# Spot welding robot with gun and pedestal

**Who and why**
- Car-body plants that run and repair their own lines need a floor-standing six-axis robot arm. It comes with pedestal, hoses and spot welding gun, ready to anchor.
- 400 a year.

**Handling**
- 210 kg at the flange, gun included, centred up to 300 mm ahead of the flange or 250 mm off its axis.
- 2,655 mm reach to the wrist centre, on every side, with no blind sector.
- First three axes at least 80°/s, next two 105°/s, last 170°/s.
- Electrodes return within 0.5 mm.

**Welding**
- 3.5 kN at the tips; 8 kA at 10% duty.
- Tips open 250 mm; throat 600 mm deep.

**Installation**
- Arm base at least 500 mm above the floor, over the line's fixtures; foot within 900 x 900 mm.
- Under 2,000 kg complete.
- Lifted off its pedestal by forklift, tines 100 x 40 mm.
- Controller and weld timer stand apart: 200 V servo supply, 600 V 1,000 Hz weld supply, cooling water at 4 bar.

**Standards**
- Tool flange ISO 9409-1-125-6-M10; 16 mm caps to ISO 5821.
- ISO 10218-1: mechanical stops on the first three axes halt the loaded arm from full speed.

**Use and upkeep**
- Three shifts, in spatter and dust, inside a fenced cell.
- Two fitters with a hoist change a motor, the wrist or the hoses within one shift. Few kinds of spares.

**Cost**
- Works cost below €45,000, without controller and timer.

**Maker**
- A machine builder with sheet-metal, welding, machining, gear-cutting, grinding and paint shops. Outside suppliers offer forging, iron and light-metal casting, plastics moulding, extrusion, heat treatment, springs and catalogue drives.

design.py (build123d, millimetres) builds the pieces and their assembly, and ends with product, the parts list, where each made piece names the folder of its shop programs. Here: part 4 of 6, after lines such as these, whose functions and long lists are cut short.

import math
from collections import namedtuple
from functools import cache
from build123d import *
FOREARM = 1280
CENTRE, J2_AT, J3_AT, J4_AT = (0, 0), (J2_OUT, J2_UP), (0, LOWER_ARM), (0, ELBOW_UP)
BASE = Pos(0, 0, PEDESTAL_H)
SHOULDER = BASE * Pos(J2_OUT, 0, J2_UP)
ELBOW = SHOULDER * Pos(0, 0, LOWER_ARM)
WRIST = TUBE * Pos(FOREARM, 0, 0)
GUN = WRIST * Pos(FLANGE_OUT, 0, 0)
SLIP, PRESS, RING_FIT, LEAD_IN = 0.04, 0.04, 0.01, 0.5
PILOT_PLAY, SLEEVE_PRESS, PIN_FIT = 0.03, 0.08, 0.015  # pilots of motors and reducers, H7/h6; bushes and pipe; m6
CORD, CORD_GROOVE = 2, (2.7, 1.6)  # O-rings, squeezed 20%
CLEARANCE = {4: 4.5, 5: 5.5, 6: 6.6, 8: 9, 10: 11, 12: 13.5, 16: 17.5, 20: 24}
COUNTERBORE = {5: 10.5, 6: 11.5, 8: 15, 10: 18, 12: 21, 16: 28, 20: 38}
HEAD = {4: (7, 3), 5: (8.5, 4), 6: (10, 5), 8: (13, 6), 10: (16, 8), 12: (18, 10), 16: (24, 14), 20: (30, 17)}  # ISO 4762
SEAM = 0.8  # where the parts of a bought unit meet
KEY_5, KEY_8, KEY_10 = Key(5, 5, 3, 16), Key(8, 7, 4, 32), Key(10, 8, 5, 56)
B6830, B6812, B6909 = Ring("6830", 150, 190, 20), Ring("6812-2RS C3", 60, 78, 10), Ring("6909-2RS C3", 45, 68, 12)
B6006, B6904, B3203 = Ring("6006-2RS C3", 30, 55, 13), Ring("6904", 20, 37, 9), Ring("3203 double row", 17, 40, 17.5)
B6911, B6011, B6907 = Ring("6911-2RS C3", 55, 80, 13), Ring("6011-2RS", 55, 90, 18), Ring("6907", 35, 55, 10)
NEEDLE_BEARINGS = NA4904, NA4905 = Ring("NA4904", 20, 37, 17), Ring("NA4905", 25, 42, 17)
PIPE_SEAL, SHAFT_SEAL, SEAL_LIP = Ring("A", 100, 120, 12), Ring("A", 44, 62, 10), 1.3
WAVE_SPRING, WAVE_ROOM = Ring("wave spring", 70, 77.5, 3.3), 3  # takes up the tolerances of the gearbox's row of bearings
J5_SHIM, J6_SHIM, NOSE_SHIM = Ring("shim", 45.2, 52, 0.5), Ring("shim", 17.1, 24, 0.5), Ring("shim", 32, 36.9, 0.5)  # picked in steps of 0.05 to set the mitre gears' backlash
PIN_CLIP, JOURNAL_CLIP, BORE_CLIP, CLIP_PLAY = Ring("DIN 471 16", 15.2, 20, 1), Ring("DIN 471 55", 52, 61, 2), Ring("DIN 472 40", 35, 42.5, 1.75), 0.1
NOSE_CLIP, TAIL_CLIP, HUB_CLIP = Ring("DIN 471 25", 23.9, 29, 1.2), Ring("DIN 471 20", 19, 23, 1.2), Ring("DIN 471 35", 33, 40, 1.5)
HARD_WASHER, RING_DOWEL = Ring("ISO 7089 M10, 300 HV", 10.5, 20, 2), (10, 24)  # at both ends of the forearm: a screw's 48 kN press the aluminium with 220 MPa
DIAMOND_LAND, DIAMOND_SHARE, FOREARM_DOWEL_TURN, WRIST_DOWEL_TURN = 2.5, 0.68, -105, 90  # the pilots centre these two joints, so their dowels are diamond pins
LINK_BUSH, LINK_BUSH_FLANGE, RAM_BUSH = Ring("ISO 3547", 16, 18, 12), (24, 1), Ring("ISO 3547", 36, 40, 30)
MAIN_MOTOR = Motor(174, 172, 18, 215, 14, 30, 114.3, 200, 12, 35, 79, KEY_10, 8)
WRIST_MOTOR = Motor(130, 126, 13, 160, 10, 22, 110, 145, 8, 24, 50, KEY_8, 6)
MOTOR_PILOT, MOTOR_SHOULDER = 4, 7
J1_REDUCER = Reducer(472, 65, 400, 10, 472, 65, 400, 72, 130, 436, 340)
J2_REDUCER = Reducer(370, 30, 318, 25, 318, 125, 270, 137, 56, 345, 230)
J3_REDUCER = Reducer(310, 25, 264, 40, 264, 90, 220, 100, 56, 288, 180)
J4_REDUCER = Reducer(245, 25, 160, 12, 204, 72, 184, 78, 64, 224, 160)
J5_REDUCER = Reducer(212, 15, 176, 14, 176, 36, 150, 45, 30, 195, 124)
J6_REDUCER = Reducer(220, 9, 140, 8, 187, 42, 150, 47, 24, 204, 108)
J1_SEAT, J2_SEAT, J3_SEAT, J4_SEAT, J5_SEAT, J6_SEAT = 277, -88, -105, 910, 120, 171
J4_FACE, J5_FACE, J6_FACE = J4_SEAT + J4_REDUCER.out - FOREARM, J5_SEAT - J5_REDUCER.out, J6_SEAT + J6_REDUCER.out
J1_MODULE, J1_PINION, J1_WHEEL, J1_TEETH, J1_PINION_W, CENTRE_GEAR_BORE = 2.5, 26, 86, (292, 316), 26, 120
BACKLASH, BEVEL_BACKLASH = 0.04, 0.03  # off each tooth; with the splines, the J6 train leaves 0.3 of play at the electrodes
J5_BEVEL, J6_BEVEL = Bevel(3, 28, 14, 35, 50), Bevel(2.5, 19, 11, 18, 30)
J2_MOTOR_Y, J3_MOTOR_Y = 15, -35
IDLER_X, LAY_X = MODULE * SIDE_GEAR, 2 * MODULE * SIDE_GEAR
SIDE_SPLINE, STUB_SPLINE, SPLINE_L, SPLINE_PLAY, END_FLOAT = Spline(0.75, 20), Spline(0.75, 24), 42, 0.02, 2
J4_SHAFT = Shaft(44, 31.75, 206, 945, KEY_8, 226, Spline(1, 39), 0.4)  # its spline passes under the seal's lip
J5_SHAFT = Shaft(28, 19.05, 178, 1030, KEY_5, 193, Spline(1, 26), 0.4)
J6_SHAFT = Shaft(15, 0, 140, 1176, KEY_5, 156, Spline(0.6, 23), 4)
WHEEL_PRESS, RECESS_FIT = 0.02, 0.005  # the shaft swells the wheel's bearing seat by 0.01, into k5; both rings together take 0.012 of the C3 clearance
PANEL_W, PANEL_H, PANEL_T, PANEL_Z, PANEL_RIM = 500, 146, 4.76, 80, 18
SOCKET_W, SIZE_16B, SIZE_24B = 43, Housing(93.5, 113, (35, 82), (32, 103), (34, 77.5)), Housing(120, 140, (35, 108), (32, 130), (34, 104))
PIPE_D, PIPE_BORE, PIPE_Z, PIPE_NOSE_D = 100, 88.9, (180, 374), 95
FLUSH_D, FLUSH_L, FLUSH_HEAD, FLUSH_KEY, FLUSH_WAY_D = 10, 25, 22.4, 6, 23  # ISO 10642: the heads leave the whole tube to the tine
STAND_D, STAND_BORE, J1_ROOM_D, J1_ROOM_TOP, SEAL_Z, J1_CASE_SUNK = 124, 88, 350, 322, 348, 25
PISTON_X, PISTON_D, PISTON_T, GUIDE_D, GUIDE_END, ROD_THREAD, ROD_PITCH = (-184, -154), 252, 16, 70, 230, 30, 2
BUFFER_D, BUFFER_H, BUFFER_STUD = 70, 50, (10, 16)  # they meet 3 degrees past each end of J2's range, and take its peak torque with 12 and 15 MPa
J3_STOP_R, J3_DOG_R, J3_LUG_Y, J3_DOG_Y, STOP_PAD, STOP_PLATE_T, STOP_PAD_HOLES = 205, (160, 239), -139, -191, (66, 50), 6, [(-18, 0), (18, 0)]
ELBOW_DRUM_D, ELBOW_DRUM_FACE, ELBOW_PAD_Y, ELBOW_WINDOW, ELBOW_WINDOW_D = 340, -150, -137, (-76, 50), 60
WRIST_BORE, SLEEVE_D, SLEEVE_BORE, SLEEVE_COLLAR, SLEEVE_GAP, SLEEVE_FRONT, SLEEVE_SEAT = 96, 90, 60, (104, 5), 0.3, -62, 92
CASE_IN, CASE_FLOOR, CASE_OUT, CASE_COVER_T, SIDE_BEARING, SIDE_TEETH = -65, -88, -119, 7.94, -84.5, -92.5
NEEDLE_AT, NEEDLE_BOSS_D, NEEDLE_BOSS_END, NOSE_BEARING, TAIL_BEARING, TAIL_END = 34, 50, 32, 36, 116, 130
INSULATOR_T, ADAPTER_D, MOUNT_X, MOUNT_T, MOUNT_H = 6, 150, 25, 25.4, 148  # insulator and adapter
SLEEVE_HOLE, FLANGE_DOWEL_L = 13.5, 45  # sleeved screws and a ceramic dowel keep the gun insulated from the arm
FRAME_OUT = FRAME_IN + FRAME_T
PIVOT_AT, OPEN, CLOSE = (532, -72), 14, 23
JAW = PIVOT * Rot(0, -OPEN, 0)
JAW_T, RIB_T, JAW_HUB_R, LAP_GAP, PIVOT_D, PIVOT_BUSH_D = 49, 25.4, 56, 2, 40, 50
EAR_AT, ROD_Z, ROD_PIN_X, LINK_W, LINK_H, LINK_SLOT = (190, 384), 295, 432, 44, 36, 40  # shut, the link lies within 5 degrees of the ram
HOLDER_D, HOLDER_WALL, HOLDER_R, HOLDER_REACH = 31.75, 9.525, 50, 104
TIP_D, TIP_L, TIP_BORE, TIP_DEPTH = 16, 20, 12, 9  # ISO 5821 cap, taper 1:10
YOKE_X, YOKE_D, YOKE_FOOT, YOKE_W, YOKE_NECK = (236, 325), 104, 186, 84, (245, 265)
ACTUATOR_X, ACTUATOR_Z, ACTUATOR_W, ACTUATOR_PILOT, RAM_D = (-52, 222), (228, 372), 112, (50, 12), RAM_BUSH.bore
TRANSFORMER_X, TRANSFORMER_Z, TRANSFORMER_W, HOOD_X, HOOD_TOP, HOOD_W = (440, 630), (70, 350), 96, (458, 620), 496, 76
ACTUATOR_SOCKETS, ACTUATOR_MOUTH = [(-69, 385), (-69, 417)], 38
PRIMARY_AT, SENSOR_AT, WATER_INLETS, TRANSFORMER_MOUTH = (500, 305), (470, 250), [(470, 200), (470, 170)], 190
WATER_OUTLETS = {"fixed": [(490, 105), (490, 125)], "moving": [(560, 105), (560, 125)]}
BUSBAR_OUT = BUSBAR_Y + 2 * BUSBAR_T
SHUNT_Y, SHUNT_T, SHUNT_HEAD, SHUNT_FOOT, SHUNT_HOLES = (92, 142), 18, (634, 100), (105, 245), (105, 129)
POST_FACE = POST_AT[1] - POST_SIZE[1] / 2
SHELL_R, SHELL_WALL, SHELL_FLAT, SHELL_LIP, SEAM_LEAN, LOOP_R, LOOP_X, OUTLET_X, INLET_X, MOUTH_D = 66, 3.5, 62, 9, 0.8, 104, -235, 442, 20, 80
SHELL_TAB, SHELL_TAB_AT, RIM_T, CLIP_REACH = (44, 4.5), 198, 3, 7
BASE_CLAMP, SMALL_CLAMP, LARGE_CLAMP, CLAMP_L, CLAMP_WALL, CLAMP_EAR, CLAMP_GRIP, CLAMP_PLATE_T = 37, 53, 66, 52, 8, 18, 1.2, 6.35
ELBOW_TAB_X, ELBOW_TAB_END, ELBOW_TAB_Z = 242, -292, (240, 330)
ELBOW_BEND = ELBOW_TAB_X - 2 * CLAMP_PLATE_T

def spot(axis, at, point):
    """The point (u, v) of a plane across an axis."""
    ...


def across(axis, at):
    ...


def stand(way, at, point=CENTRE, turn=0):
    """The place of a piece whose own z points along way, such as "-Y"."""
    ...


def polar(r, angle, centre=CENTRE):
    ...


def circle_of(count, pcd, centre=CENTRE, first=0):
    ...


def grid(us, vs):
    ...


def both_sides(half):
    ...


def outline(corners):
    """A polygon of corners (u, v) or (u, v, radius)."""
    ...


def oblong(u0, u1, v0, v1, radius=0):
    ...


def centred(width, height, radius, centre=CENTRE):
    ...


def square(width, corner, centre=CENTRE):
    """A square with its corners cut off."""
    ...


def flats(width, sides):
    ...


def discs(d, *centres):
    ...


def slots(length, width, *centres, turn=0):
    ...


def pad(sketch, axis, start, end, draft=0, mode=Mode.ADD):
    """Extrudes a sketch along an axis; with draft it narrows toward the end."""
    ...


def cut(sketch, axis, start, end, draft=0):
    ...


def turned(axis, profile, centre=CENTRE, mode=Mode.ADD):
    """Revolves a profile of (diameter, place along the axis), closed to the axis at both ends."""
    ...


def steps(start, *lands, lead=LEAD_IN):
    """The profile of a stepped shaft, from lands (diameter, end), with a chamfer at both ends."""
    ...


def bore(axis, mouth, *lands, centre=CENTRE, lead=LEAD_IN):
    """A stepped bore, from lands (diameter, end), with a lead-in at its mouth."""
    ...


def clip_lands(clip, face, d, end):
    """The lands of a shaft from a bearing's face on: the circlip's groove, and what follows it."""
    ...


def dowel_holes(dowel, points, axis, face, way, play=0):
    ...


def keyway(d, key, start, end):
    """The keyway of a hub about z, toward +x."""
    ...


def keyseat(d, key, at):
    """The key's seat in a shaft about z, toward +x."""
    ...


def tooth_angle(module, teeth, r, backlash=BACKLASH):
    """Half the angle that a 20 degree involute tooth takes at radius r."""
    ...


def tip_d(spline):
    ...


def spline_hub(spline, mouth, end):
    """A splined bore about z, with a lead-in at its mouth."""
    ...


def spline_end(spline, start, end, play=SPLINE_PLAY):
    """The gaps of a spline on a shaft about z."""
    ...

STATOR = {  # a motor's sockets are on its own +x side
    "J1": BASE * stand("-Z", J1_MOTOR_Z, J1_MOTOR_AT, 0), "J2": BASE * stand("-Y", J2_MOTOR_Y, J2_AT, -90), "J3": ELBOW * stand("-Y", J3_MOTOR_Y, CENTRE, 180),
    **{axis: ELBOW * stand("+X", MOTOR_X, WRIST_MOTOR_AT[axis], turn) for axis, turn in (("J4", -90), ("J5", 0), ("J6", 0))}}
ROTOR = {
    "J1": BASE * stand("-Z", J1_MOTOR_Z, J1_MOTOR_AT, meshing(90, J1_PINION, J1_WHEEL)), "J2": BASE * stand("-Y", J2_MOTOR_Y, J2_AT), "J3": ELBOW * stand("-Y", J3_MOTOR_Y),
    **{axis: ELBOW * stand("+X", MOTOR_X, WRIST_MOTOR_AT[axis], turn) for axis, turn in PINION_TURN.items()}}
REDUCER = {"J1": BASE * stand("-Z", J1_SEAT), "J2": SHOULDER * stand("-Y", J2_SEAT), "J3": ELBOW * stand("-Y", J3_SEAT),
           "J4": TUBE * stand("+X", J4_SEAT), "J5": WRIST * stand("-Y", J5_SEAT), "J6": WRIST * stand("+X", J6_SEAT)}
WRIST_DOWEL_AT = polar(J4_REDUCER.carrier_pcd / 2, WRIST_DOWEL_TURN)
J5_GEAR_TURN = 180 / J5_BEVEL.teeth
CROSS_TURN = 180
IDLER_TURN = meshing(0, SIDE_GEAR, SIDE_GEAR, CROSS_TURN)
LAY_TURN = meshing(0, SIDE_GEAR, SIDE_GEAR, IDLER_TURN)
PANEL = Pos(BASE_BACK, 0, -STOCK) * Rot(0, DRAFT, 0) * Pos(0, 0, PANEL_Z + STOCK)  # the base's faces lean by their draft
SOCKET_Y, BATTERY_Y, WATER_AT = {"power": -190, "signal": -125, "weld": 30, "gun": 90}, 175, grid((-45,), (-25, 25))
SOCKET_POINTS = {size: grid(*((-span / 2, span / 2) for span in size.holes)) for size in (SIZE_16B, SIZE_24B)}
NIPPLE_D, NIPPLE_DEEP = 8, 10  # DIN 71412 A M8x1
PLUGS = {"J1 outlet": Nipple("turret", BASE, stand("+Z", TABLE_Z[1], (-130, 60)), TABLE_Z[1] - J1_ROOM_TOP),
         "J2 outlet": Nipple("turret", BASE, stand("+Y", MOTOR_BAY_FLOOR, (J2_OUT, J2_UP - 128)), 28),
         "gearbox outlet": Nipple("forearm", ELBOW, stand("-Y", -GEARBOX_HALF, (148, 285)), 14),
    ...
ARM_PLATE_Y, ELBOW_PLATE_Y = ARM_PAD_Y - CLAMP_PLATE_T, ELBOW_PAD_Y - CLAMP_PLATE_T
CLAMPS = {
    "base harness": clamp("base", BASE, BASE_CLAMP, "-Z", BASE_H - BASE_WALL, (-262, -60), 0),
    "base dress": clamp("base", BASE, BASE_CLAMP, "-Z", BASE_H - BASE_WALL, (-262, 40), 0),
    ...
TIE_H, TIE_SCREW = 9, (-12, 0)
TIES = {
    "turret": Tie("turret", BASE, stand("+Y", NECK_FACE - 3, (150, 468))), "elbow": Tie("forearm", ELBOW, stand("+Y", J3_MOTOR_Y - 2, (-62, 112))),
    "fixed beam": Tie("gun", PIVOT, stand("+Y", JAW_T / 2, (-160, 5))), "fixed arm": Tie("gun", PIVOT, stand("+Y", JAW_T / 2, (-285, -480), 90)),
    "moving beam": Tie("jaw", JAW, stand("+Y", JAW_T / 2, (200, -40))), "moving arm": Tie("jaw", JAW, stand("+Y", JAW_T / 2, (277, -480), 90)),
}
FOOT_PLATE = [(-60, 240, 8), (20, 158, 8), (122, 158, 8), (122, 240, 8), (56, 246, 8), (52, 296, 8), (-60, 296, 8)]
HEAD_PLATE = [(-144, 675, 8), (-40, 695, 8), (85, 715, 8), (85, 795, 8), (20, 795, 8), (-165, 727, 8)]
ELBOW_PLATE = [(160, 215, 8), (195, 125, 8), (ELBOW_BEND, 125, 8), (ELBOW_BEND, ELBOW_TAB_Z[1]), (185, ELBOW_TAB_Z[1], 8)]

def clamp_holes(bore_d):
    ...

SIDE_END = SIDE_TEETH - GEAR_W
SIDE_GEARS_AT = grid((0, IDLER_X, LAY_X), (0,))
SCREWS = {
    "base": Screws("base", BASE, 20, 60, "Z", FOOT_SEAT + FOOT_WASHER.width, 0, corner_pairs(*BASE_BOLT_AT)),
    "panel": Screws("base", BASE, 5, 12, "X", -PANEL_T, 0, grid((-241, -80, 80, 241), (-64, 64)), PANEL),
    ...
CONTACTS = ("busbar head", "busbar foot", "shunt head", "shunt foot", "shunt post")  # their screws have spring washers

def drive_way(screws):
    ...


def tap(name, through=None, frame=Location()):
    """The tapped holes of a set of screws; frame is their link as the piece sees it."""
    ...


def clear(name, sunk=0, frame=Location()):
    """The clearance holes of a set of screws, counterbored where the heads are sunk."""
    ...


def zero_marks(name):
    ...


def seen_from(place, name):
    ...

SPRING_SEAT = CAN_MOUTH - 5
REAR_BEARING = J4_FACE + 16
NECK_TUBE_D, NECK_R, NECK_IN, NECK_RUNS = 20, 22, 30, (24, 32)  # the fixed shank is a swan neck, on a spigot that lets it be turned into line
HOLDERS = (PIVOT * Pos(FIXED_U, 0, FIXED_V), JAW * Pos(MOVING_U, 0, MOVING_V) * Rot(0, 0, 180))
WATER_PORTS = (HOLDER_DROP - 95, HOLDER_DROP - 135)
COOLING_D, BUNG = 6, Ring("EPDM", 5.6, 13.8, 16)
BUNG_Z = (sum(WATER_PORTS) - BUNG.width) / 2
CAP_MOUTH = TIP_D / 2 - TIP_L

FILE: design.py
def clamp_half(bore_d):
    with BuildPart() as part:
        pad(outline([(-bore_d / 2 - CLAMP_EAR, 0), (bore_d / 2 + CLAMP_EAR, 0), (bore_d / 2 + CLAMP_EAR, bore_d / 2 + CLAMP_WALL, 3), (-bore_d / 2 - CLAMP_EAR, bore_d / 2 + CLAMP_WALL, 3)]),
            "Z", -CLAMP_L / 2, CLAMP_L / 2)
        cut(discs(bore_d - CLAMP_GRIP), "Z", -CLAMP_L, CLAMP_L)
        cut(discs(CLEARANCE[6], *clamp_holes(bore_d)), "Y", 0, bore_d)
    return part.part


def make_base_clamp():
    return clamp_half(BASE_CLAMP)


def make_small_clamp():
    return clamp_half(SMALL_CLAMP)


def make_large_clamp():
    return clamp_half(LARGE_CLAMP)


def clamp_plate(corners, name, *clamps):
    with BuildPart() as part:
        pad(outline(corners), "Y", SCREWS[name].face, SCREWS[name].seat)
        clear(name)
        for held in clamps:
            tap(f"{held} clamp")
    return part.part


def make_foot_clamp_plate():
    return clamp_plate(FOOT_PLATE, "foot plate", "arm foot", "dress foot")


def make_head_clamp_plate():
    return clamp_plate(HEAD_PLATE, "head plate", "arm head", "dress head")


def make_elbow_clamp_plate():
    """Its tab is bent out, so that the conduit clears the lower arm."""
    t, inner = CLAMP_PLATE_T, ELBOW_TAB_X - CLAMP_PLATE_T
    with BuildPart() as part:
        add(clamp_plate(ELBOW_PLATE, "elbow plate"))
        pad(outline([(ELBOW_BEND - t, ELBOW_PAD_Y), (ELBOW_TAB_X, ELBOW_PAD_Y, 2 * t), (ELBOW_TAB_X, ELBOW_TAB_END), (inner, ELBOW_TAB_END), (inner, ELBOW_PLATE_Y, t), (ELBOW_BEND - t, ELBOW_PLATE_Y)]),
            "Z", *ELBOW_TAB_Z)
        tap("elbow side clamp")
    return part.part


# ================================================================ bought units
@cache
def make_screw(d, length):
    head_d, key = HEAD[d]
    with BuildPart() as part:
        turned("Z", steps(-length, (d, 0), (head_d, d), lead=d / 10))
        cut(flats(key, 6), "Z", d, 0.45 * d)
    return part.part


@cache
def make_flush_screw(d, length):
    with BuildPart() as part:
        turned("Z", [(d - 2, -length), (d, 1 - length), (d, (d - FLUSH_HEAD) / 2), (FLUSH_HEAD, 0)])
        cut(flats(FLUSH_KEY, 6), "Z", 0, -0.4 * d)
    return part.part


@cache
def make_ring(bore_d, outer, width):
    with BuildPart() as part:
        pad(discs(outer) - discs(bore_d), "Z", 0, width)
        chamfer(part.edges().filter_by(GeomType.CIRCLE), 0.3)
    return part.part


@cache
def make_shim(shim):
    with BuildPart() as part:
        pad(discs(shim.outer) - discs(shim.bore), "Z", 0, shim.width)
    return part.part


def make_wave_spring():
    _, bore_d, outer, high = WAVE_SPRING
    with BuildPart() as part:
        with BuildSketch(Plane.XZ):
            with BuildLine():
                ThreePointArc((-outer / 2, high - 0.8), (0, 0), (outer / 2, high - 0.8))
                ThreePointArc((-outer / 2, high), (0, 0.8), (outer / 2, high))
                for side in (-1, 1):
                    Polyline(*((side * (outer / 2 + out), z) for out, z in ((0, high - 0.8), (1, high - 0.8), (1, high), (0, high))))
            make_face()
        extrude(amount=outer, both=True)
        pad(discs(outer) - discs(bore_d), "Z", -1, high + 1, mode=Mode.INTERSECT)
    return part.part


def bearing_blank(bearing):
    pad(discs(bearing.outer) - discs(bearing.bore), "Z", 0, bearing.width)
    chamfer(edges().filter_by(GeomType.CIRCLE), 0.3)


def race(bearing, play=0):
    depth, width = bearing.outer - bearing.bore, bearing.width
    d = bearing.bore + 0.38 * depth + 2 * play
    balls = [] if bearing in NEEDLE_BEARINGS else [(d, 0.3 * width - play), (d + 0.3 * depth, 0.7 * width + play)]
    return steps(0, *balls, (d, width), lead=0)


@cache
def make_inner_ring(bearing):
    with BuildPart() as part:
        bearing_blank(bearing)
        turned("Z", race(bearing), mode=Mode.INTERSECT)
    return part.part


@cache
def make_outer_ring(bearing):
    with BuildPart() as part:
        bearing_blank(bearing)
        turned("Z", race(bearing, 0.05), mode=Mode.SUBTRACT)
    return part.part


@cache
def make_key(key):
    with BuildPart() as part:
        pad(slots(key.length, key.w), "Z", 0, key.h)
    return part.part


def make_seal(seal):
    _, shaft, outer, width = seal
    with BuildPart() as part:
        turned("Z", steps(0, (outer + 0.4, width)))
        turned("Z", [(shaft + 6, 0), (shaft - 2 * SEAL_LIP, 3), (shaft - 2 * SEAL_LIP, 4), (shaft + 2, width - 3), (shaft, width)], mode=Mode.SUBTRACT)
    return part.part


def make_link_pin():
    groove, end = LINK_W / 2 + PIN_CLIP.width + CLIP_PLAY, LINK_W / 2 + 4
    with BuildPart() as part:  # m6, with grooves to DIN 471
        turned("Z", steps(-end, (LINK_BUSH.bore + PIN_FIT, end)))
        for side in (-1, 1):
            cut(discs(2 * LINK_BUSH.bore) - discs(PIN_CLIP.bore), "Z", side * LINK_W / 2, side * groove)
    return part.part


@cache
def make_circlip(clip):
    with BuildPart() as part:
        pad(discs(clip.outer) - discs(clip.bore) - oblong(0, clip.outer, -clip.bore / 8, clip.bore / 8), "Z", 0, clip.width)
    return part.part


def make_bush(bush):
    return make_ring(bush.bore + SLIP, bush.outer + SLEEVE_PRESS, bush.width)


def make_link_bush():
    flange_d, flange = LINK_BUSH_FLANGE
    with BuildPart() as part:  # its flange keeps the link off the live arm
        turned("Z", steps(flange, (flange_d, 0), (LINK_BUSH.outer + SLEEVE_PRESS, flange - LINK_BUSH.width), lead=0.3))
        cut(discs(LINK_BUSH.bore + SLIP), "Z", flange, -LINK_BUSH.width)
    return part.part


def make_o_ring(middle_d):
    with BuildPart() as part:
        Torus(middle_d / 2, CORD / 2)
    return part.part


@cache
def make_dowel(d, length):
    with BuildPart() as part:
        turned("Z", steps(0, (d + PIN_FIT, length)))
    return part.part


@cache
def make_diamond_pin(d, length):
    """Its head is relieved along x, toward the pilot or the round dowel; two lands set the joint's angle."""
    half = [(DIAMOND_LAND / 2, d / 2), (-DIAMOND_LAND / 2, d / 2), (-DIAMOND_SHARE * d / 2, 0)]
    with BuildPart() as part:
        turned("Z", steps(0, (d + PIN_FIT, length / 2), (d - PIN_FIT, length)))
        cut(discs(2 * d) - outline(half + [(-u, -v) for u, v in half]), "Z", length / 2, length)
    return part.part


def motor_sockets(motor):
    """Mouth and way out of the power and the encoder socket."""
    side = motor.flats / 2
    if motor is MAIN_MOTOR:
        return ((side + 14, 0, -120), (1, 0, 0)), ((side + 14, 0, -180), (1, 0, 0))
    return ((side + 18, 14, -55), (0, 0, -1)), ((side + 18, -16, -55), (0, 0, -1))


@cache
def make_motor_stator(motor):
    with BuildPart() as part:
        pad(square(motor.square, 8), "Z", 0, -motor.flange)
        pad(flats(motor.flats, 8), "Z", -motor.flange, -motor.stator)
        chamfer(part.edges().group_by(Axis.Z)[0], SEAM)
        turned("Z", steps(-1, (motor.pilot - PILOT_PLAY, MOTOR_PILOT)))
        bore("Z", MOTOR_PILOT, (motor.shaft + 6.1, -25), (motor.flats * 0.6, -motor.stator), lead=0)
        cut(discs(CLEARANCE[motor.screw], *circle_of(4, motor.pcd, first=45)), "Z", 0, -motor.flange)
        if motor is MAIN_MOTOR:
            for ((x, y, z), _), d in zip(motor_sockets(motor), (30, 22)):
                pad(discs(d, (y, z)), "X", motor.flats / 2, x)
        else:
            pad(oblong(motor.flats / 2 - 6, motor.flats / 2 + 34, -30, 30, 5), "Z", -25, -55)
    return part.part


@cache
def make_motor_rotor(motor):
    key = motor.key
    with BuildPart() as part:
        turned("Z", steps(motor.reach, (motor.shaft - 0.02, MOTOR_SHOULDER), (motor.shaft + 6, -25.2), (motor.flats * 0.6 - 2, 40.2 - motor.stator), (20, -motor.stator - motor.plate - 8)))
        pad(slots(key.length, key.w, (0, motor.reach - 4 - key.length / 2), turn=90), "X", 0, motor.shaft / 2 + key.h - key.sunk)
        cut(discs(motor.end_screw), "Z", motor.reach, motor.reach - 22)
    return part.part


@cache
def make_motor_brake(motor):
    with BuildPart() as part:  # spring-applied, on the red end plate
        pad(flats(motor.flats, 8), "Z", -motor.stator, -motor.stator - motor.plate)
        chamfer(part.edges().group_by(Axis.Z)[0], 3)
        pad(discs(motor.flats * 0.6), "Z", -motor.stator, 40 - motor.stator)
        cut(discs(20.1), "Z", 0, -2 * motor.stator)
    return part.part


@cache
def make_motor_encoder(motor):
    foot = -motor.stator - motor.plate
    with BuildPart() as part:
        pad(square(86, 10), "Z", foot, foot - 7)
        pad(flats(78, 8), "Z", foot - 7, foot - motor.cap, 5)
        pad(centred(82, 24, 2) + centred(24, 82, 2), "Z", foot - 7, foot - 14)  # lugs of the cap's screws
        cut(discs(22), "Z", foot, foot - 10)
    return part.part


REDUCERS = {"J1": J1_REDUCER, "J2": J2_REDUCER, "J3": J3_REDUCER, "J4": J4_REDUCER, "J5": J5_REDUCER, "J6": J6_REDUCER}
# O-rings, by their mean diameter: round each case's pilot, with its place, and in the face of each hollow carrier
CASE_SEALS = {axis: (size.spigot_d - 2 * CORD_GROOVE[1] + CORD, (size.flange + size.top) / 2 if axis == "J5" else -size.back / 2) for axis, size in REDUCERS.items()}
CARRIER_SEALS = {"J1": 162, "J4": 127, "J5": 106}


def carrier_profile(size, play):
    """The carrier runs in the case on two angular contact bearings, either side of the pin ring."""
    d, third = size.carrier_d - PILOT_PLAY + play, (size.top + size.back) / 3
    return [(d, -size.back + third + play / 2), (d - 16, size.top - third - play / 2), (d, size.out)]


def make_reducer_case(axis):
    size, name = REDUCERS[axis], f"{axis} case"
    body = [(size.body_d - PILOT_PLAY, size.top)] * (size.top > size.flange)
    with BuildPart() as part:
        turned("Z", steps(-size.back, (size.spigot_d - PILOT_PLAY, 0), (size.flange_d, size.flange), *body))
        bore("Z", -size.back, *([(size.spigot_d - 30, 4)] if size.carrier_d > size.spigot_d - 20 else []), *carrier_profile(size, 0.1), lead=0)
        if axis == "J5":  # this case is the output; its cap bears the input gear
            turned("Z", steps(1 - size.back, (size.spigot_d - 14, -size.back - 1), (154, -J5_CAP)))
            bore("Z", 1 - size.back, (142, 3 - J5_CAP), (size.bore + 0.1, -J5_CAP), lead=0)
            clear("J5 carrier", J5_CAP, seen_from(REDUCER[axis], "J5 carrier"))
        seal_d, at = CASE_SEALS[axis]
        cut(discs(size.spigot_d + 1) - discs(seal_d - CORD), "Z", at - CORD_GROOVE[0] / 2, at + CORD_GROOVE[0] / 2)
        clear(name, J1_CASE_SUNK * (axis == "J1"), seen_from(REDUCER[axis], name))
        zero_marks(name)
    return part.part


def make_reducer_carrier(axis):
    size, name = REDUCERS[axis], f"{axis} carrier"
    start = 5 if size.carrier_d > size.spigot_d - 20 else 4 - size.back
    with BuildPart() as part:
        turned("Z", steps(start, *carrier_profile(size, 0)))
        bore("Z", start, (size.bore + 0.1, 19.9), (size.bore + 8.1, 30.1), (size.bore + 0.1, size.out - (0 if axis in CARRIER_SEALS else 5)), lead=0)
        if axis in CARRIER_SEALS:
            cut(discs(CARRIER_SEALS[axis] + CORD_GROOVE[0]) - discs(CARRIER_SEALS[axis] - CORD_GROOVE[0]), "Z", size.out, size.out - CORD_GROOVE[1])
        (clear if axis == "J5" else tap)(name, frame=seen_from(REDUCER[axis], name))
        if axis == "J4":
            dowel_holes(RING_DOWEL, [WRIST_DOWEL_AT], "Z", size.out, -1)
    return part.part

def make_reducer_input(axis):
    d = REDUCERS[axis].bore
    gear = [(d, 20), (d + 8, 30)]
    with BuildPart() as part:
        if axis == "J1":
            turned("Z", steps(J1_SEAT - J1_ROOM_TOP - B6830.width, (CENTRE_GEAR_BORE - SLIP, J1_SEAT - J1_TEETH[0]), *gear, (d, 60)))
            cut(discs(PIPE_D + 4), "Z", -100, 100)
            keyseat(CENTRE_GEAR_BORE, KEY_8, J1_KEY)
        elif axis in ("J2", "J3"):
            face = J2_SEAT - J2_MOTOR_Y if axis == "J2" else J3_SEAT - J3_MOTOR_Y
            turned("Z", steps(face + MOTOR_SHOULDER, *gear, (d, 60)))
            bore("Z", face + MOTOR_SHOULDER, (MAIN_MOTOR.shaft, face + MAIN_MOTOR.reach + 1))
            keyway(MAIN_MOTOR.shaft, KEY_10, face, face + MAIN_MOTOR.reach + 1)
        elif axis == "J4":
            turned("Z", steps(-10, *gear, (d, 60)))
            bore("Z", -10, (J4_SHAFT.d + 1, 0), (34, 60))
            spline_hub(J4_SHAFT.spline, 0, J4_SHAFT.end + END_FLOAT - J4_SEAT)
        elif axis == "J5":
            turned("Z", steps(-J5_CAP, *gear, (d, J5_SEAT - J5_HUB), (J5_STUB_D + PRESS, J5_SEAT - J5_BEVEL.front - 1)))
            keyseat(J5_STUB_D, KEY_5, J5_KEY)
        else:
            stub = LAY_X + J6_SOCKET - J6_SEAT, LAY_X + J6_HUB - J6_SEAT
            turned("Z", steps(stub[0], (tip_d(STUB_SPLINE), stub[1]), *gear, (d, 40)))
            spline_end(STUB_SPLINE, *stub, -PRESS)
    return part.part


J1_KEY, J5_KEY, J5_CAP, J5_STUB_D, J5_HUB, J6_HUB, J6_SOCKET = -40, 71, 23, 22, 62, 46, 24


def bevel_tooth(bevel, share):
    """A tooth's section on the back cone, at a share of the cone distance."""
    module, r = bevel.module, bevel.module * bevel.teeth / 2
    cone = r * math.sqrt(2)
    flank = [((cone + h * module) * math.radians(tooth_angle(module, bevel.teeth * math.sqrt(2), cone + h * module, BEVEL_BACKLASH)), h * module) for h in (-1.5, -0.5, 0, 0.5, 1)]
    plane = Plane((r * share, 0, r * share), (0, -1, 0), (1, 0, 1))
    return (plane * outline([(w * share, h * share) for w, h in flank] + [(-w * share, h * share) for w, h in reversed(flank)])).face()


@cache
def bevel_head(bevel):
    """A mitre gear about z, with the apex of its cone at the origin."""
    r, root = bevel.module * bevel.teeth / 2, 1.25 * bevel.module / math.sqrt(2)
    toe = 1 - bevel.face / (r * math.sqrt(2))
    with BuildPart() as tooth:
        loft([bevel_tooth(bevel, toe), bevel_tooth(bevel, 1)], ruled=True)
    with BuildPart() as part:
        turned("Z", [(2 * bevel.front * (r - root) / (r + root) - 2, bevel.front - 1), (2 * (r - root) + 1, r + root + 0.6), (2 * (r - root) - 4, bevel.back)])
        with PolarLocations(0, bevel.teeth):
            add(tooth.part)
    return part.part


def make_j5_bevel_pinion():
    """A hollow pinion shaft; M45x1.5 at its rear end."""
    with BuildPart() as part:
        add(bevel_head(J5_BEVEL))
        turned("Z", steps(J5_BEVEL.back - 1, (J5_SHIM.outer, -SLEEVE_FRONT - J5_SHIM.width), (B6909.bore + RING_FIT, B6909.width - SLEEVE_FRONT), (44, -REAR_BEARING - B6909.width),
                          (B6909.bore + RING_FIT, -REAR_BEARING), (B6909.bore, -REAR_BEARING + 12)))
        bore("Z", J5_BEVEL.front - 1, (NA4905.outer - RING_FIT, NOSE_BEARING + NA4905.width))
        bore("Z", NOSE_BEARING + NA4905.width, (B6904.outer - RECESS_FIT, TAIL_BEARING + B6904.width + NOSE_SHIM.width), (NOSE_SHIM.bore, TAIL_END + 2), (22, -J4_FACE))
        spline_hub(J5_SHAFT.spline, -REAR_BEARING + 12, FOREARM - J5_SHAFT.end - END_FLOAT)
    return part.part


def make_j5_bevel_gear():
    with BuildPart() as part:
        add(bevel_head(J5_BEVEL))
        turned("Z", steps(J5_BEVEL.back - 1, (44, J5_HUB)))
        bore("Z", J5_HUB, (J5_STUB_D, 0))
        keyway(J5_STUB_D, KEY_5, 0, J5_HUB)
    return part.part


def make_j6_bevel_gear():
    seat = J6_BEVEL.back + B6907.width
    with BuildPart() as part:
        add(bevel_head(J6_BEVEL))
        turned("Z", steps(J6_BEVEL.back - 1, (B6907.bore + RING_FIT, seat), *clip_lands(HUB_CLIP, seat, B6907.bore - SLIP, J6_HUB)))
        spline_hub(STUB_SPLINE, J6_HUB, J6_SOCKET - END_FLOAT)
    return part.part


def make_j6_bevel_pinion():
    """Runs inside the J5 bevel pinion; the J6 shaft floats in its tail, and brings it nothing but torque."""
    nose, tail = NOSE_BEARING + NA4905.width, TAIL_BEARING + B6904.width
    with BuildPart() as part:
        add(bevel_head(J6_BEVEL))
        turned("Z", steps(J6_BEVEL.back - 1, (30, NOSE_BEARING), (NA4905.bore + RING_FIT, nose), *clip_lands(NOSE_CLIP, nose, NA4905.bore - 0.2, TAIL_BEARING),
                          (B6904.bore + RING_FIT, tail), *clip_lands(TAIL_CLIP, tail, B6904.bore - SLIP, TAIL_END)))
        spline_hub(J6_SHAFT.spline, TAIL_END, FOREARM - J6_SHAFT.end - END_FLOAT)
    return part.part


def make_j6_bevel_shaft():
    step = -SIDE_BEARING - B3203.width - 3
    with BuildPart() as part:
        turned("Z", steps(J6_BEVEL.back - 1, (25, NEEDLE_AT), (NA4904.bore + RING_FIT, step), (B3203.bore + RING_FIT, -SIDE_BEARING - 1), (tip_d(SIDE_SPLINE), -SIDE_END - 1)))
        fillet(part.edges().filter_by(GeomType.CIRCLE).filter_by_position(Axis.Z, step - 0.1, step + 0.1).sort_by(SortBy.RADIUS)[0], 1.2)
        add(bevel_head(J6_BEVEL))
        spline_end(SIDE_SPLINE, -SIDE_BEARING - 1, -SIDE_END)
        cut(discs(6), "Z", -SIDE_END, -SIDE_END - 18)
    return part.part


def make_lock_nut():
    with BuildPart() as part:  # KM9
        pad(discs(65) - discs(B6909.bore), "Z", 1, 10)
        pad(discs(53) - discs(B6909.bore), "Z", 0, 1)
        cut(discs(6, *circle_of(4, 65)), "Z", 0, 10)
    return part.part


def make_actuator():
    """Servo motor over a roller screw, in one case."""
    (back, front), half = ACTUATOR_X, ACTUATOR_W / 2
    with BuildPart() as part:
        pad(oblong(-half, half, *ACTUATOR_Z, 14), "X", back, front)
        fillet(part.edges().group_by(Axis.X)[0], 12)
        corners = grid((10 - half, half - 10), (ACTUATOR_Z[0] + 10, ACTUATOR_Z[1] - 10))
        for y, z in grid((-half, half), ACTUATOR_Z):  # recesses for the screws of its front plate
            cut(centred(38, 38, 7, (y, z)), "X", front - 42, front - 14)
        pad(discs(10, *corners), "X", front - 14, front - 20)
        cut(oblong(-half - 1, half + 1, ACTUATOR_Z[0] - 1, ACTUATOR_Z[1] + 1) - oblong(SEAM - half, half - SEAM, ACTUATOR_Z[0] + SEAM, ACTUATOR_Z[1] - SEAM, 14), "X", front - 8, front - 8 + SEAM)
        turned("X", steps(front - 1, (YOKE_D - 6, YOKE_X[0]), (ACTUATOR_PILOT[0] - SLIP, YOKE_X[0] + 10)), (0, ROD_Z))
        turned("X", steps(back + 1, (30, back - 8), (16, back - 18)), (0, ROD_Z))
        pad(outline([(back - 36, -18, 16), (back + 14, -18, 16), (back + 14, 30, 6), (back - 36, 30, 6)]), "Z", ACTUATOR_Z[1] - 30, ACTUATOR_Z[1] + 62)  # socket tower
        for at, d in zip(ACTUATOR_SOCKETS, (22, 16)):
            pad(discs(d, at), "Y", 0, ACTUATOR_MOUTH)
        bore("X", YOKE_X[0] + 10, (RAM_D + 0.1, front - 10), (RAM_D + 12.1, RAM_BACK - 5), centre=(0, ROD_Z), lead=0)
        for name in ACTUATOR_SCREWS:
            tap(name)
    return part.part


RAM_BACK, ACTUATOR_SCREWS = 10, ("actuator", "hose grip", "strap head")


def make_actuator_ram():
    with BuildPart() as part:
        turned("X", steps(RAM_BACK, (RAM_D + 12, RAM_BACK + 25), (RAM_D, ROD_PIN_X - 24)), (0, ROD_Z))
        pad(slots(60, 30, (ROD_PIN_X - 15, ROD_Z)), "Y", -RIB_T / 2, RIB_T / 2)
        cut(discs(2 * RAM_D, (0, ROD_Z)) - discs(RAM_D - 0.5, (0, ROD_Z)), "X", ROD_PIN_X - 46, ROD_PIN_X + 20)
        cut(discs(LINK_BUSH.bore + SLIP, (ROD_PIN_X, ROD_Z)), "Y", -RIB_T, RIB_T)
    return part.part


def make_transformer():
    (left, right), (low, high) = TRANSFORMER_X, TRANSFORMER_Z
    with BuildPart() as part:
        pad(oblong(left, right, FRAME_OUT, FRAME_OUT + TRANSFORMER_W, 6), "Z", low, high)
        pad(oblong(*HOOD_X, FRAME_OUT + 2, FRAME_OUT + HOOD_W, 20), "Z", high, HOOD_TOP)  # hood of the primary terminals
        fillet(part.edges().group_by(Axis.Z)[-1], 6)
        pad(discs(50, *grid((502, 574), (FRAME_OUT + 37,))), "Z", HOOD_TOP, HOOD_TOP + 4)
        pad(oblong(HOOD_X[0] - 2, HOOD_X[1] + 2, FRAME_OUT, FRAME_OUT + HOOD_W + 2, 22), "Z", high, high + 42)  # the hood's socket, with a latch at each end
        for x in HOOD_X:
            pad(centred(20, 30, 4, (x, FRAME_OUT + HOOD_W / 2)), "Z", high + 20, high + 66)
        pad(oblong(330, left + 10, FRAME_OUT, FRAME_OUT + TRANSFORMER_W - 6, 6), "Z", low + 20, 215)  # rectifier
        pad(oblong(392, left + 10, 275, 330), "Y", BUSBAR_OUT, BUSBAR_OUT + 35)  # secondary terminals
        pad(oblong(right - 10, right + 38, low, SHUNT_HEAD[1]), "Y", *SHUNT_Y)
        u, v = PRIMARY_AT
        pad(oblong(u - 36.5, u + 36.5, v - 21.5, v + 21.5, 4) + discs(16, SENSOR_AT, *WATER_INLETS), "Y", FRAME_OUT + TRANSFORMER_W, TRANSFORMER_MOUTH)
        pad(discs(12, *WATER_OUTLETS["fixed"], *WATER_OUTLETS["moving"]), "Z", low, low - 10)
        for name in ("transformer", "busbar head", "shunt head"):
            tap(name)
    return part.part


def make_shunt():
    head_z = SHUNT_HEAD[1] + SHUNT_T / 2
    foot, heel = (tuple((GUN.inverse() * JAW * Pos(u, 0, POST_FACE - SHUNT_T / 2)).position)[::2] for u in SHUNT_FOOT)
    radius = (head_z - heel[1]) / (1 + math.cos(math.radians(OPEN)))
    centre = polar(radius, 90 + OPEN, heel)
    with BuildPart() as part:
        with BuildLine(across("Y", sum(SHUNT_Y) / 2)):
            Line((SHUNT_HEAD[0], head_z), (centre[0], head_z))
            ThreePointArc((centre[0], head_z), polar(radius, 0, centre), heel)
            Line(heel, foot)
        with BuildSketch(across("X", SHUNT_HEAD[0])):
            add(oblong(*SHUNT_Y, SHUNT_HEAD[1], SHUNT_HEAD[1] + SHUNT_T))
        sweep()
        for name in ("shunt head", "shunt foot"):
            clear(name, frame=seen_from(GUN, name))
    return part.part


def make_panel_socket(size):
    with BuildPart() as part:  # bulkhead housing of a heavy-duty connector
        pad(centred(SOCKET_W + 0.4, size.flange, 4), "X", 0, -4)
        pad(centred(SOCKET_W, size.length, 4), "X", -4, -28)
        pad(centred(*size.insert, 2), "X", 0, PANEL_T + 7)
        cut(centred(*size.insert, 2), "X", -28, -14)
        cut(discs(CLEARANCE[4], *SOCKET_POINTS[size]), "X", 0, -4)
    return part.part


def make_supply_plug(size):
    """A hood with the first length of the cable to the controller."""
    with BuildPart() as part:
        pad(outline(both_sides([(0, size.length / 2), (-42, size.length / 2, 8), (-72, 18, 4)])), "Y", -SOCKET_W / 2, SOCKET_W / 2)
        pad(centred(*size.insert, 2), "X", 0, 13)
        turned("X", steps(-70, (26, -88), (15, -180)))
    return part.part


def make_battery_box():
    with BuildPart() as part:
        pad(oblong(-50, 50, -50, 50, 5), "X", 0, -4)
        pad(oblong(-38, 38, -38, 38, 9), "X", -14, 62)
        cut(discs(CLEARANCE[4], *grid((-44, 44), (-44, 44))), "X", 0, -4)
    return part.part


def make_bulkhead():
    with BuildPart() as part:  # M20x1.5
        pad(flats(27, 6), "Z", 0, -10)
        turned("Z", steps(-28, (18, -5), (20, 16), (17, 26)))
        bore("Z", -28, (9, 20), (5.5, 26), lead=0)
    return part.part


@cache
def make_nut(d, width, high):
    with BuildPart() as part:
        pad(flats(width, 6) - discs(d), "Z", 0, high)
    return part.part


def make_tool_socket():
    """The box of the end effector's signal connector, on its strap."""
    face = -ELBOW_PAD_Y
    with BuildPart() as part:
        pad(outline([(200, 128, 4), (228, 128, 4), (262, 290, 4), (262, 365, 4), (200, 365, 4)]), "Y", face, face + 6)
        pad(oblong(200, 285, 300, 365, 6), "Y", face + 1, face + 56)
        turned("X", steps(280, (58, 305), (50, 350), lead=3), (face + 28, 330))
        clear("tool socket")
    return part.part


def make_lifting_eye():
    with BuildPart() as part:  # DIN 580 M12
        turned("Z", steps(-20, (12, 0), (30, 12)))
        with Locations(Pos(0, 0, 36) * Rot(0, 90, 0)):
            Torus(21, 6)
    return part.part


def make_buffer():
    with BuildPart() as part:
        turned("Z", steps(-BUFFER_STUD[1], (BUFFER_STUD[0], 0), (BUFFER_D, BUFFER_H), lead=1))
    return part.part


def make_stop_pad(height):
    with BuildPart() as part:
        pad(centred(*STOP_PAD[:2], 3) - discs(COUNTERBORE[6], *STOP_PAD_HOLES), "Z", STOP_PLATE_T, height)
    return part.part


@cache
def make_stop_pad_plate():
    with BuildPart() as part:
        pad(centred(*STOP_PAD[:2], 3) - discs(CLEARANCE[6], *STOP_PAD_HOLES), "Z", 0, STOP_PLATE_T)
    return part.part


def make_seam_clip():
    with BuildPart() as part:  # grips the rims of both shells, with 0.3 of preload a side
        pad(outline(both_sides([(0, RIM_T), (CLIP_REACH, RIM_T - 0.3), (CLIP_REACH, RIM_T + 0.5), (-0.8, RIM_T + 0.8, 1)])), "X", -30, 30)
    return part.part


def make_screw_sleeve():
    with BuildPart() as part:
        pad(discs(SLEEVE_HOLE - 0.5) - discs(10.5), "X", INSULATOR_T, MOUNT_X + MOUNT_T - 0.4)
    return part.part


TUBE_END = CAP_MOUTH + TIP_DEPTH - 3


def make_cooling_tube(*way):
    """Takes the water from the upper port to within 3 of the cap's floor; it returns round the tube to the lower port"""
    with BuildPart() as part:
        with BuildLine(Plane.XZ):
            FilletPolyline((0, BUNG_Z + BUNG.width + 2), (0, 0), *way, radius=[HOLDER_R, *[NECK_R] * (len(way) - 1)])
        with BuildSketch(Plane.XY.offset(BUNG_Z + BUNG.width + 2)):
            Circle(COOLING_D / 2)
            Circle(COOLING_D / 2 - 1, mode=Mode.SUBTRACT)
        sweep()
    return part.part


def make_water_elbow():
    with BuildPart() as part:  # M10x1, for hose of 8
        turned("Z", steps(-7, (10, 1), (14, 24)))
        turned("X", steps(0, (14, 22)), (0, 16))
        cut(discs(6), "Z", -7, 18)
        cut(discs(5, (0, 16)), "X", 0, 22)
    return part.part


def make_grease_nipple():
    with BuildPart() as part:
        turned("Z", [(NIPPLE_D - 1, -5.5), (NIPPLE_D, -5), (NIPPLE_D, 3), (4.5, 6), (6.5, 8), (4, 10)])
        pad(flats(9, 6), "Z", 0, 3.5)
    return part.part


def make_tie_mount():
    with BuildPart() as part:
        pad(oblong(-20, 10, -8, 8, 3), "Z", 0, TIE_H)
        cut(oblong(-4, 4, 3, 6), "Y", -8, 8)
        bore("Z", TIE_H, (COUNTERBORE[5], 3), (CLEARANCE[5], 0), centre=TIE_SCREW, lead=0)
    return part.part


def make_screw_plug(d, length, key):
    with BuildPart() as part:
        turned("Z", steps(-length, (d, 0)))
        cut(flats(key, 6), "Z", 0, -length / 2)
    return part.part


# ================================================================ places of repeated pieces
AXES, MAIN_AXES, WRIST_AXES = ("J1", "J2", "J3", "J4", "J5", "J6"), ("J1", "J2", "J3"), ("J4", "J5", "J6")
CROSS, IDLER, LAY = (WRIST * stand("-Y", 0, at, turn) for at, turn in zip(SIDE_GEARS_AT, (CROSS_TURN, IDLER_TURN, LAY_TURN)))
J5_INPUT, J6_INPUT = WRIST * stand("-Y", J5_SEAT, turn=J5_GEAR_TURN), WRIST * stand("+X", J6_SEAT, turn=-LAY_TURN)
WATER_ELBOWS = [place * Rot(0, 0, flip) * stand("+Y", HOLDER_D / 2 - 1, (0, z), turn) for place, flip in zip(HOLDERS, (0, 180)) for z, turn in zip(WATER_PORTS, (100, 55))]
SPRING_L = SPRING_SEAT - PISTON_X[1]
RIM_Y = SHELL_R + SEAM_LEAN + SHELL_LIP
SEAM_CLIPS = [Pos(-160, -RIM_Y), Pos(354, -RIM_Y), Pos(354, RIM_Y) * Rot(0, 0, 180), Pos(-60, 2 * LOOP_R + RIM_Y) * Rot(0, 0, 180)]


def fitted(d, length, make=make_screw):
    """Every screw of one size, in its place."""
    return [s.link * s.place * stand("+-"[drive_way(s) > 0] + s.axis, s.seat, at) * make(d, length) for s in SCREWS.values() if (s.d, s.length) == (d, length) for at in s.points]


def copies(piece, count, first=1):
    return [f"{piece}-{k}" for k in range(first, first + count)]


def screw_names(name):
    screws, before = SCREWS[name], list(SCREWS.values())[:list(SCREWS).index(name)]
    return copies(f"Screw M{screws.d}x{screws.length}", len(screws.points), 1 + sum(len(s.points) for s in before if (s.d, s.length) == (screws.d, screws.length)))


def on_screws(name, at):
    """A place on each screw of a set, looking toward its tip."""
    screws = SCREWS[name]
    return [screws.link * screws.place * stand("-+"[drive_way(screws) > 0] + screws.axis, at, centre) for centre in screws.points]


def under_heads(*names):
    return [place for name in names for place in on_screws(name, SCREWS[name].seat)]


def clamp_halves(bore_d):
    return [held.link * held.place * Rot(0, 0, turn) for held in CLAMPS.values() if held.bore == bore_d for turn in (180, 0)]


def clamp_names(name):
    alike = [other for other, held in CLAMPS.items() if held.bore == CLAMPS[name].bore]
    return copies({BASE_CLAMP: "Base clamp", SMALL_CLAMP: "Small clamp", LARGE_CLAMP: "Large clamp"}[CLAMPS[name].bore], 2, 1 + 2 * alike.index(name))


def tie_name(name):
    return f"Tie mount-{list(TIES).index(name) + 1}"


def point(place, x=0, y=0, z=0):
    return [round(v, 3) for v in (place * Pos(x, y, z)).position]


def heading(place, x=0, y=0, z=0):
    return [round(v, 6) for v in ((place * Pos(x, y, z)).position - place.position).normalized()]


# ================================================================ order of assembly
UP, DOWN, FRONT, BACK, NEAR, FAR = [0, 0, 1], [0, 0, -1], [1, 0, 0], [-1, 0, 0], [0, -1, 0], [0, 1, 0]


def put(names, way=None, travel=0):
    step = {"put": [names] if isinstance(names, str) else names}
    return step | {"from": way, "travel": travel} if way else step


def aside(name, way, travel, *group_steps):
    """A group that is built on the bench, and then fitted."""
    return [{"group": name, "steps": list(group_steps)}, put(f"@{name}", way, travel)]


def screw_in(name):
    screws = SCREWS[name]
    return put(screw_names(name), heading(screws.link * screws.place, *spot(screws.axis, -drive_way(screws), CENTRE)), screws.length + 5)


def screw_round(name, sunk, first_washer):
    """A ring of sunk screws round a link, one after the other, each on its washer."""
    step = screw_in(name)
    washers = copies("Hard washer", len(step["put"]), first_washer)
    return [put(copy, step["from"], step["travel"] + sunk) for pair in zip(washers, step["put"]) for copy in pair]


def contacts_on(*names):
    return [step for name in names for step in (put(copies("Contact washer", 2, 1 + 2 * CONTACTS.index(name)), screw_in(name)["from"], 10), screw_in(name))]


def clamps_on(*names):
    ways = [heading(CLAMPS[name].link * CLAMPS[name].place, y=1) for name in names]
    return [step for name, way in zip(names, ways) for step in (*(put(half, way, 20) for half in clamp_names(name)), screw_in(f"{name} clamp"))]


def ties_on(*names):
    return [step for name in names for step in (put(tie_name(name), FAR, 10), screw_in(f"{name} tie"))]


def plugs_in(*names):
    return [put(f"Grease plug-{list(PLUGS).index(name) + 1}", heading(PLUGS[name].place, z=1), 12) for name in names]


def rings(bearing, number=1):
    size = bearing.code.replace("-", " ").split()[0]
    return [f"Bearing {size} {ring} ring-{number}" for ring in ("inner", "outer")]


def reducer_parts(axis):
    return [f"{axis} reducer {part}-1" for part in ("case", "carrier", "input gear", "case O-ring", *["carrier O-ring"] * (axis in CARRIER_SEALS))]


def motor_parts(axis):
    size, number = ("Main", MAIN_AXES.index(axis) + 1) if axis in MAIN_AXES else ("Wrist", WRIST_AXES.index(axis) + 1)
    return [f"{size} motor {part}-{number}" for part in ("stator", "rotor", "brake", "encoder")]


def motor_case(axis):
    return [name for name in motor_parts(axis) if "rotor" not in name]


def geared_motor(axis, washer, travel, *on_pinion):
    out, name = heading(ROTOR[axis], z=1), f"{axis} pinion"
    pinion_on = aside(name, out, 90, put(f"{name}-1"), *on_pinion) if on_pinion else [put(f"{name}-1", out, 90)]
    return [*aside(f"{axis} drive", heading(ROTOR[axis], z=-1), travel, put(motor_parts(axis)), *pinion_on, put(washer, out, 20), screw_in(f"{axis} pinion")),
            screw_in(f"{axis} motor")]


# ================================================================ wiring
# The controller, with its six-axis amplifier and stop circuit, and the weld timer are cabinets of their own. They reach the base's panel with these rails:
#   "power"   motors J1 to J3, 200 V 27 A, and J4 to J6, 200 V 11 A (their stall currents, at 1.1 N m/A), each from its channel of the amplifier;
#             brakes 90 V 0.4 A from its brake outputs. The socket is size 24B, with six modules: three of four contacts, 40 A and 6 mm2,
#             for the phases and earths of J1 to J3, and three of eight, 16 A and 4 mm2, for those of J4 to J6 and the six brakes. Its frame is earthed to the base.
#             The stop circuit drops the amplifier's contactor and the brake outputs, and the springs apply the brakes.
#   "signal"  encoders 5 V 0.3 A and a data pair each, to the main board; tool socket 24 V 1 A, three inputs and three outputs.
#             The battery box keeps the counts of all seven encoders at 6 V, also with the plugs pulled. Each has a fused outlet, whose short leads
#             are crimped to a pair of its screened cable at the panel's socket; the controller leaves these contacts open.
#   "weld"    transformer 600 V 1000 Hz, 60 A thermal, from the timer's inverter; its earth goes to the transformer, and by 16 mm2 to the base.
#   "gun"     gun motor 200 V 5 A with its brake and encoder, from the seventh axis' amplifier; thermostat and current coil, to the timer.
# Cooling water passes the two bulkheads to the transformer's manifold, which feeds both electrode holders.
SMALL_CONDUIT, LARGE_CONDUIT = "grey conduit 40", "grey conduit 50"


def led(link, *points):
    return [point(link, *at) for at in points]


def end(on, by, place, at, out, **words):
    return {"on": on, "by": by, "at": point(place, *at), "out": heading(place, *out)} | words


def panel_end(name, pins, amps):
    socket = "Power socket-1" if name == "power" else f"Panel socket-{list(SOCKET_Y).index(name)}"
    return end("Connector panel-1", f"heavy-duty {pins}", BASE * PANEL, (7, SOCKET_Y[name], 0), FRONT, drawn=socket, amps=amps, keyed="coding pins")


def lug(name, number, out, mm2):
    screws = SCREWS[name]
    return end(screw_names(name)[number], f"ring M{screws.d}", screws.link * screws.place, spot(screws.axis, screws.face, screws.points[number]), out,
               row=list(spot(screws.axis, -drive_way(screws), CENTRE)), mm2=mm2)


def gripped(copy, place, at=(0, 0, 0), along=FRONT):
    return {"by": copy, "at": point(place, *at), "along": heading(place, *along)}


def clamped(*names):
    return {name: gripped(clamp_names(name)[1], CLAMPS[name].link * CLAMPS[name].place, along=UP) for name in names}


def tied(name, bundle_d):
    place = TIES[name].link * TIES[name].place
    return {name: {"tie": tie_name(name), "at": point(place, z=TIE_H + bundle_d / 2), "along": heading(place, 1)}}


def covered(cover, *via):
    return {"via": list(via), "cover": cover}


def cable(mm2, start, pins, stop, cores, kind="screened"):
    return {"kind": f"{len(cores)}x{mm2} {kind} robot cable", "from": start, "to": stop,
            "cores": [[net, str(pin), str(k), colour, amps] for k, (pin, (net, colour, amps)) in enumerate(zip(pins, cores), 1)]}


def motor_cable(axis, start, first_pin, brake_pin, mm2, amps):
    """Three phases and earth, with a thinner pair for the brake."""
    phases = [(f"{axis} {phase}", colour, amps) for phase, colour in zip("UVW", ("red", "white", "black"))]
    brake = [(f"{axis} brake{pole}", f"{colour} 1 mm2", 0.4) for pole, colour in zip("+-", ("brown", "blue"))]
    return cable(mm2, start, [*range(first_pin, first_pin + 4), brake_pin, brake_pin + 1], f"{axis} motor", [*phases, ("PE", "green-yellow", 0), *brake], "screened ETFE")


def battery_pair(axis):
    return [(f"{axis} battery+", "orange", 0.01), ("0V", "grey", 0.01)]


def battery_leads(axis, outlet_pin, socket, socket_pin):
    return [[net, f"battery.{outlet_pin + k}", f"{socket}.{socket_pin + k}", f"AWG24 600 V {colour}", amps] for k, (net, colour, amps) in enumerate(battery_pair(axis))]


def encoder_cable(axis, start, first_pin, mm2=0.25):
    cores = [("+5V", "red", 0.3), ("0V", "black", 0.3), (f"{axis} data+", "green", 0.02), (f"{axis} data-", "yellow", 0.02), *battery_pair(axis)]
    return cable(mm2, start, range(first_pin, first_pin + len(cores)), f"{axis} encoder", cores)


def hose(d, start, stop):
    return {"kind": "black PU water hose", "d": d, "from": start, "to": stop}

def arm_harness():
    ends = {"power": panel_end("power", 37, 40), "signal": panel_end("signal", 48, 10), "earth": lug("earth", 0, UP, 6),
            "battery": end("Battery box-1", "Micro-Fit 2x6", BASE * PANEL, (62 - PANEL_T, BATTERY_Y - 20, 0), FRONT, fitted_in_place=True),
            "tool": end("Tool socket-1", "M12 8", ELBOW, (200, 165, 345), BACK)}
    for axis in AXES:
        motor, plug = (MAIN_MOTOR, "M23 6") if axis in MAIN_AXES else (WRIST_MOTOR, "M17 6")
        for name, by, (at, out) in zip(("motor", "encoder"), (plug, "M12 8"), motor_sockets(motor)):
            ends[f"{axis} {name}"] = end(motor_parts(axis)[0], by, STATOR[axis], at, out, keyed="labels, and the lengths of the leads")
    for axis in MAIN_AXES:
        ends[f"{axis} motor"] |= {"mm2": 6, "amps": 30}
    for name in ("J3 motor", "J3 encoder"):
        ends[name]["exit"] = UP
    runs = [
        covered("ties", "power", 275, "base harness"), covered("ties", "signal", 250, "base harness"), ["power", 170, "earth"],
        covered("sleeve", "battery", 420, *led(BASE, (-360, 100, 130), (-360, -60, 130)), "signal"),
        # a loop in the base and the length of the pipe take the twist of J1
        covered("sleeve", "base harness", 1290, *led(BASE, (-40, -110, 90), (170, -100, 50), (240, 10, 35), (130, 60, 35), (15, 10, 110), (10, 0, 200), (24, 10, 370), (65, 32, 450)), "turret"),
        covered("sleeve", "base harness", 1290, *led(BASE, (-120, -100, 100), (-30, -215, 60), (95, -190, 35), (100, -50, 30), (10, 5, 90), (-8, 0, 200), (2, -24, 370), (45, -60, 455)), "table"),
        ["turret", 275, *led(BASE, (240, 90, 530)), "J1 motor"], ["turret", 290, *led(BASE, (205, 75, 520), (195, 110, 620)), "J1 encoder"],
        ["turret", 250, *led(BASE, (262, 85, 440)), "J2 motor"], ["turret", 265, *led(BASE, (260, 130, 475)), "J2 encoder"],
        covered(SMALL_CONDUIT, "table", 740, *led(BASE, (140, -270, 395), (250, -350, 450), (330, -360, 670)), "arm foot"),
        covered("grey sleeve", "arm foot", 645, *led(SHOULDER, (72, -300, 335), (50, -240, 470), (12, -300, 605)), "arm head"),
        covered(SMALL_CONDUIT, "arm head", 830, *led(ELBOW, (-36, -350, -190), (-28, -368, -25), (60, -405, 140), (175, -420, 255), (258, -365, 285)), "elbow side"),
        covered("grey sleeve", "elbow side", 730, *led(ELBOW, (285, -160, 255), (298, -120, 150), (268, -92, 66), (215, -68, 48), (140, 6, 52), (80, 20, 78), (30, 4, 106)), "elbow"),
        ["elbow", 195, *led(ELBOW, (-125, 35, 118)), "J3 motor"], ["elbow", 235, *led(ELBOW, (-120, 70, 105)), "J3 encoder"],
        ["elbow", 245, *led(ELBOW, (-115, -25, 165)), "J4 motor"], ["elbow", 255, *led(ELBOW, (-110, -25, 165), (-60, -55, 208)), "J4 encoder"],
        ["elbow", 350, *led(ELBOW, (-115, 40, 165), (-90, 140, 270)), "J5 motor"], ["elbow", 330, *led(ELBOW, (-115, 40, 160), (-90, 140, 245)), "J5 encoder"],
        ["elbow", 330, *led(ELBOW, (-135, 55, 130), (-90, 140, 160)), "J6 motor"], ["elbow", 300, *led(ELBOW, (-118, 45, 115), (-80, 135, 135)), "J6 encoder"],
        ["elbow", 505, *led(ELBOW, (-118, 45, 180), (-85, 160, 290), (50, 175, 345)), "tool"]]
    tool = [("+24V", "red", 1), ("0V", "black", 1), *((f"tool {way} {k}", colour, 0.2) for (way, k), colour in zip(grid(("in", "out"), (1, 2, 3)), ("white", "brown", "green", "yellow", "grey", "blue")))]
    return {"name": "Arm", "after": "Tool socket-1", "ends": ends, "holds": clamped("base harness", "table", "arm foot", "arm head", "elbow side") | tied("turret", 28) | tied("elbow", 32), "runs": runs,
            "cables": [*(motor_cable(axis, "power", 1 + 4 * k, 25 + 2 * k, *((6, 27) if axis in MAIN_AXES else (2.5, 11))) for k, axis in enumerate(AXES)),
                       *(encoder_cable(axis, "signal", 1 + 6 * k) for k, axis in enumerate(AXES)), cable(0.25, "signal", range(37, 45), "tool", tool)],
            "wires": [*(wire for k, axis in enumerate(AXES) for wire in battery_leads(axis, 1 + 2 * k, "signal", 5 + 6 * k)), ["PE", "power.37", "earth.1", "6 mm2 flex green-yellow", 0]]}
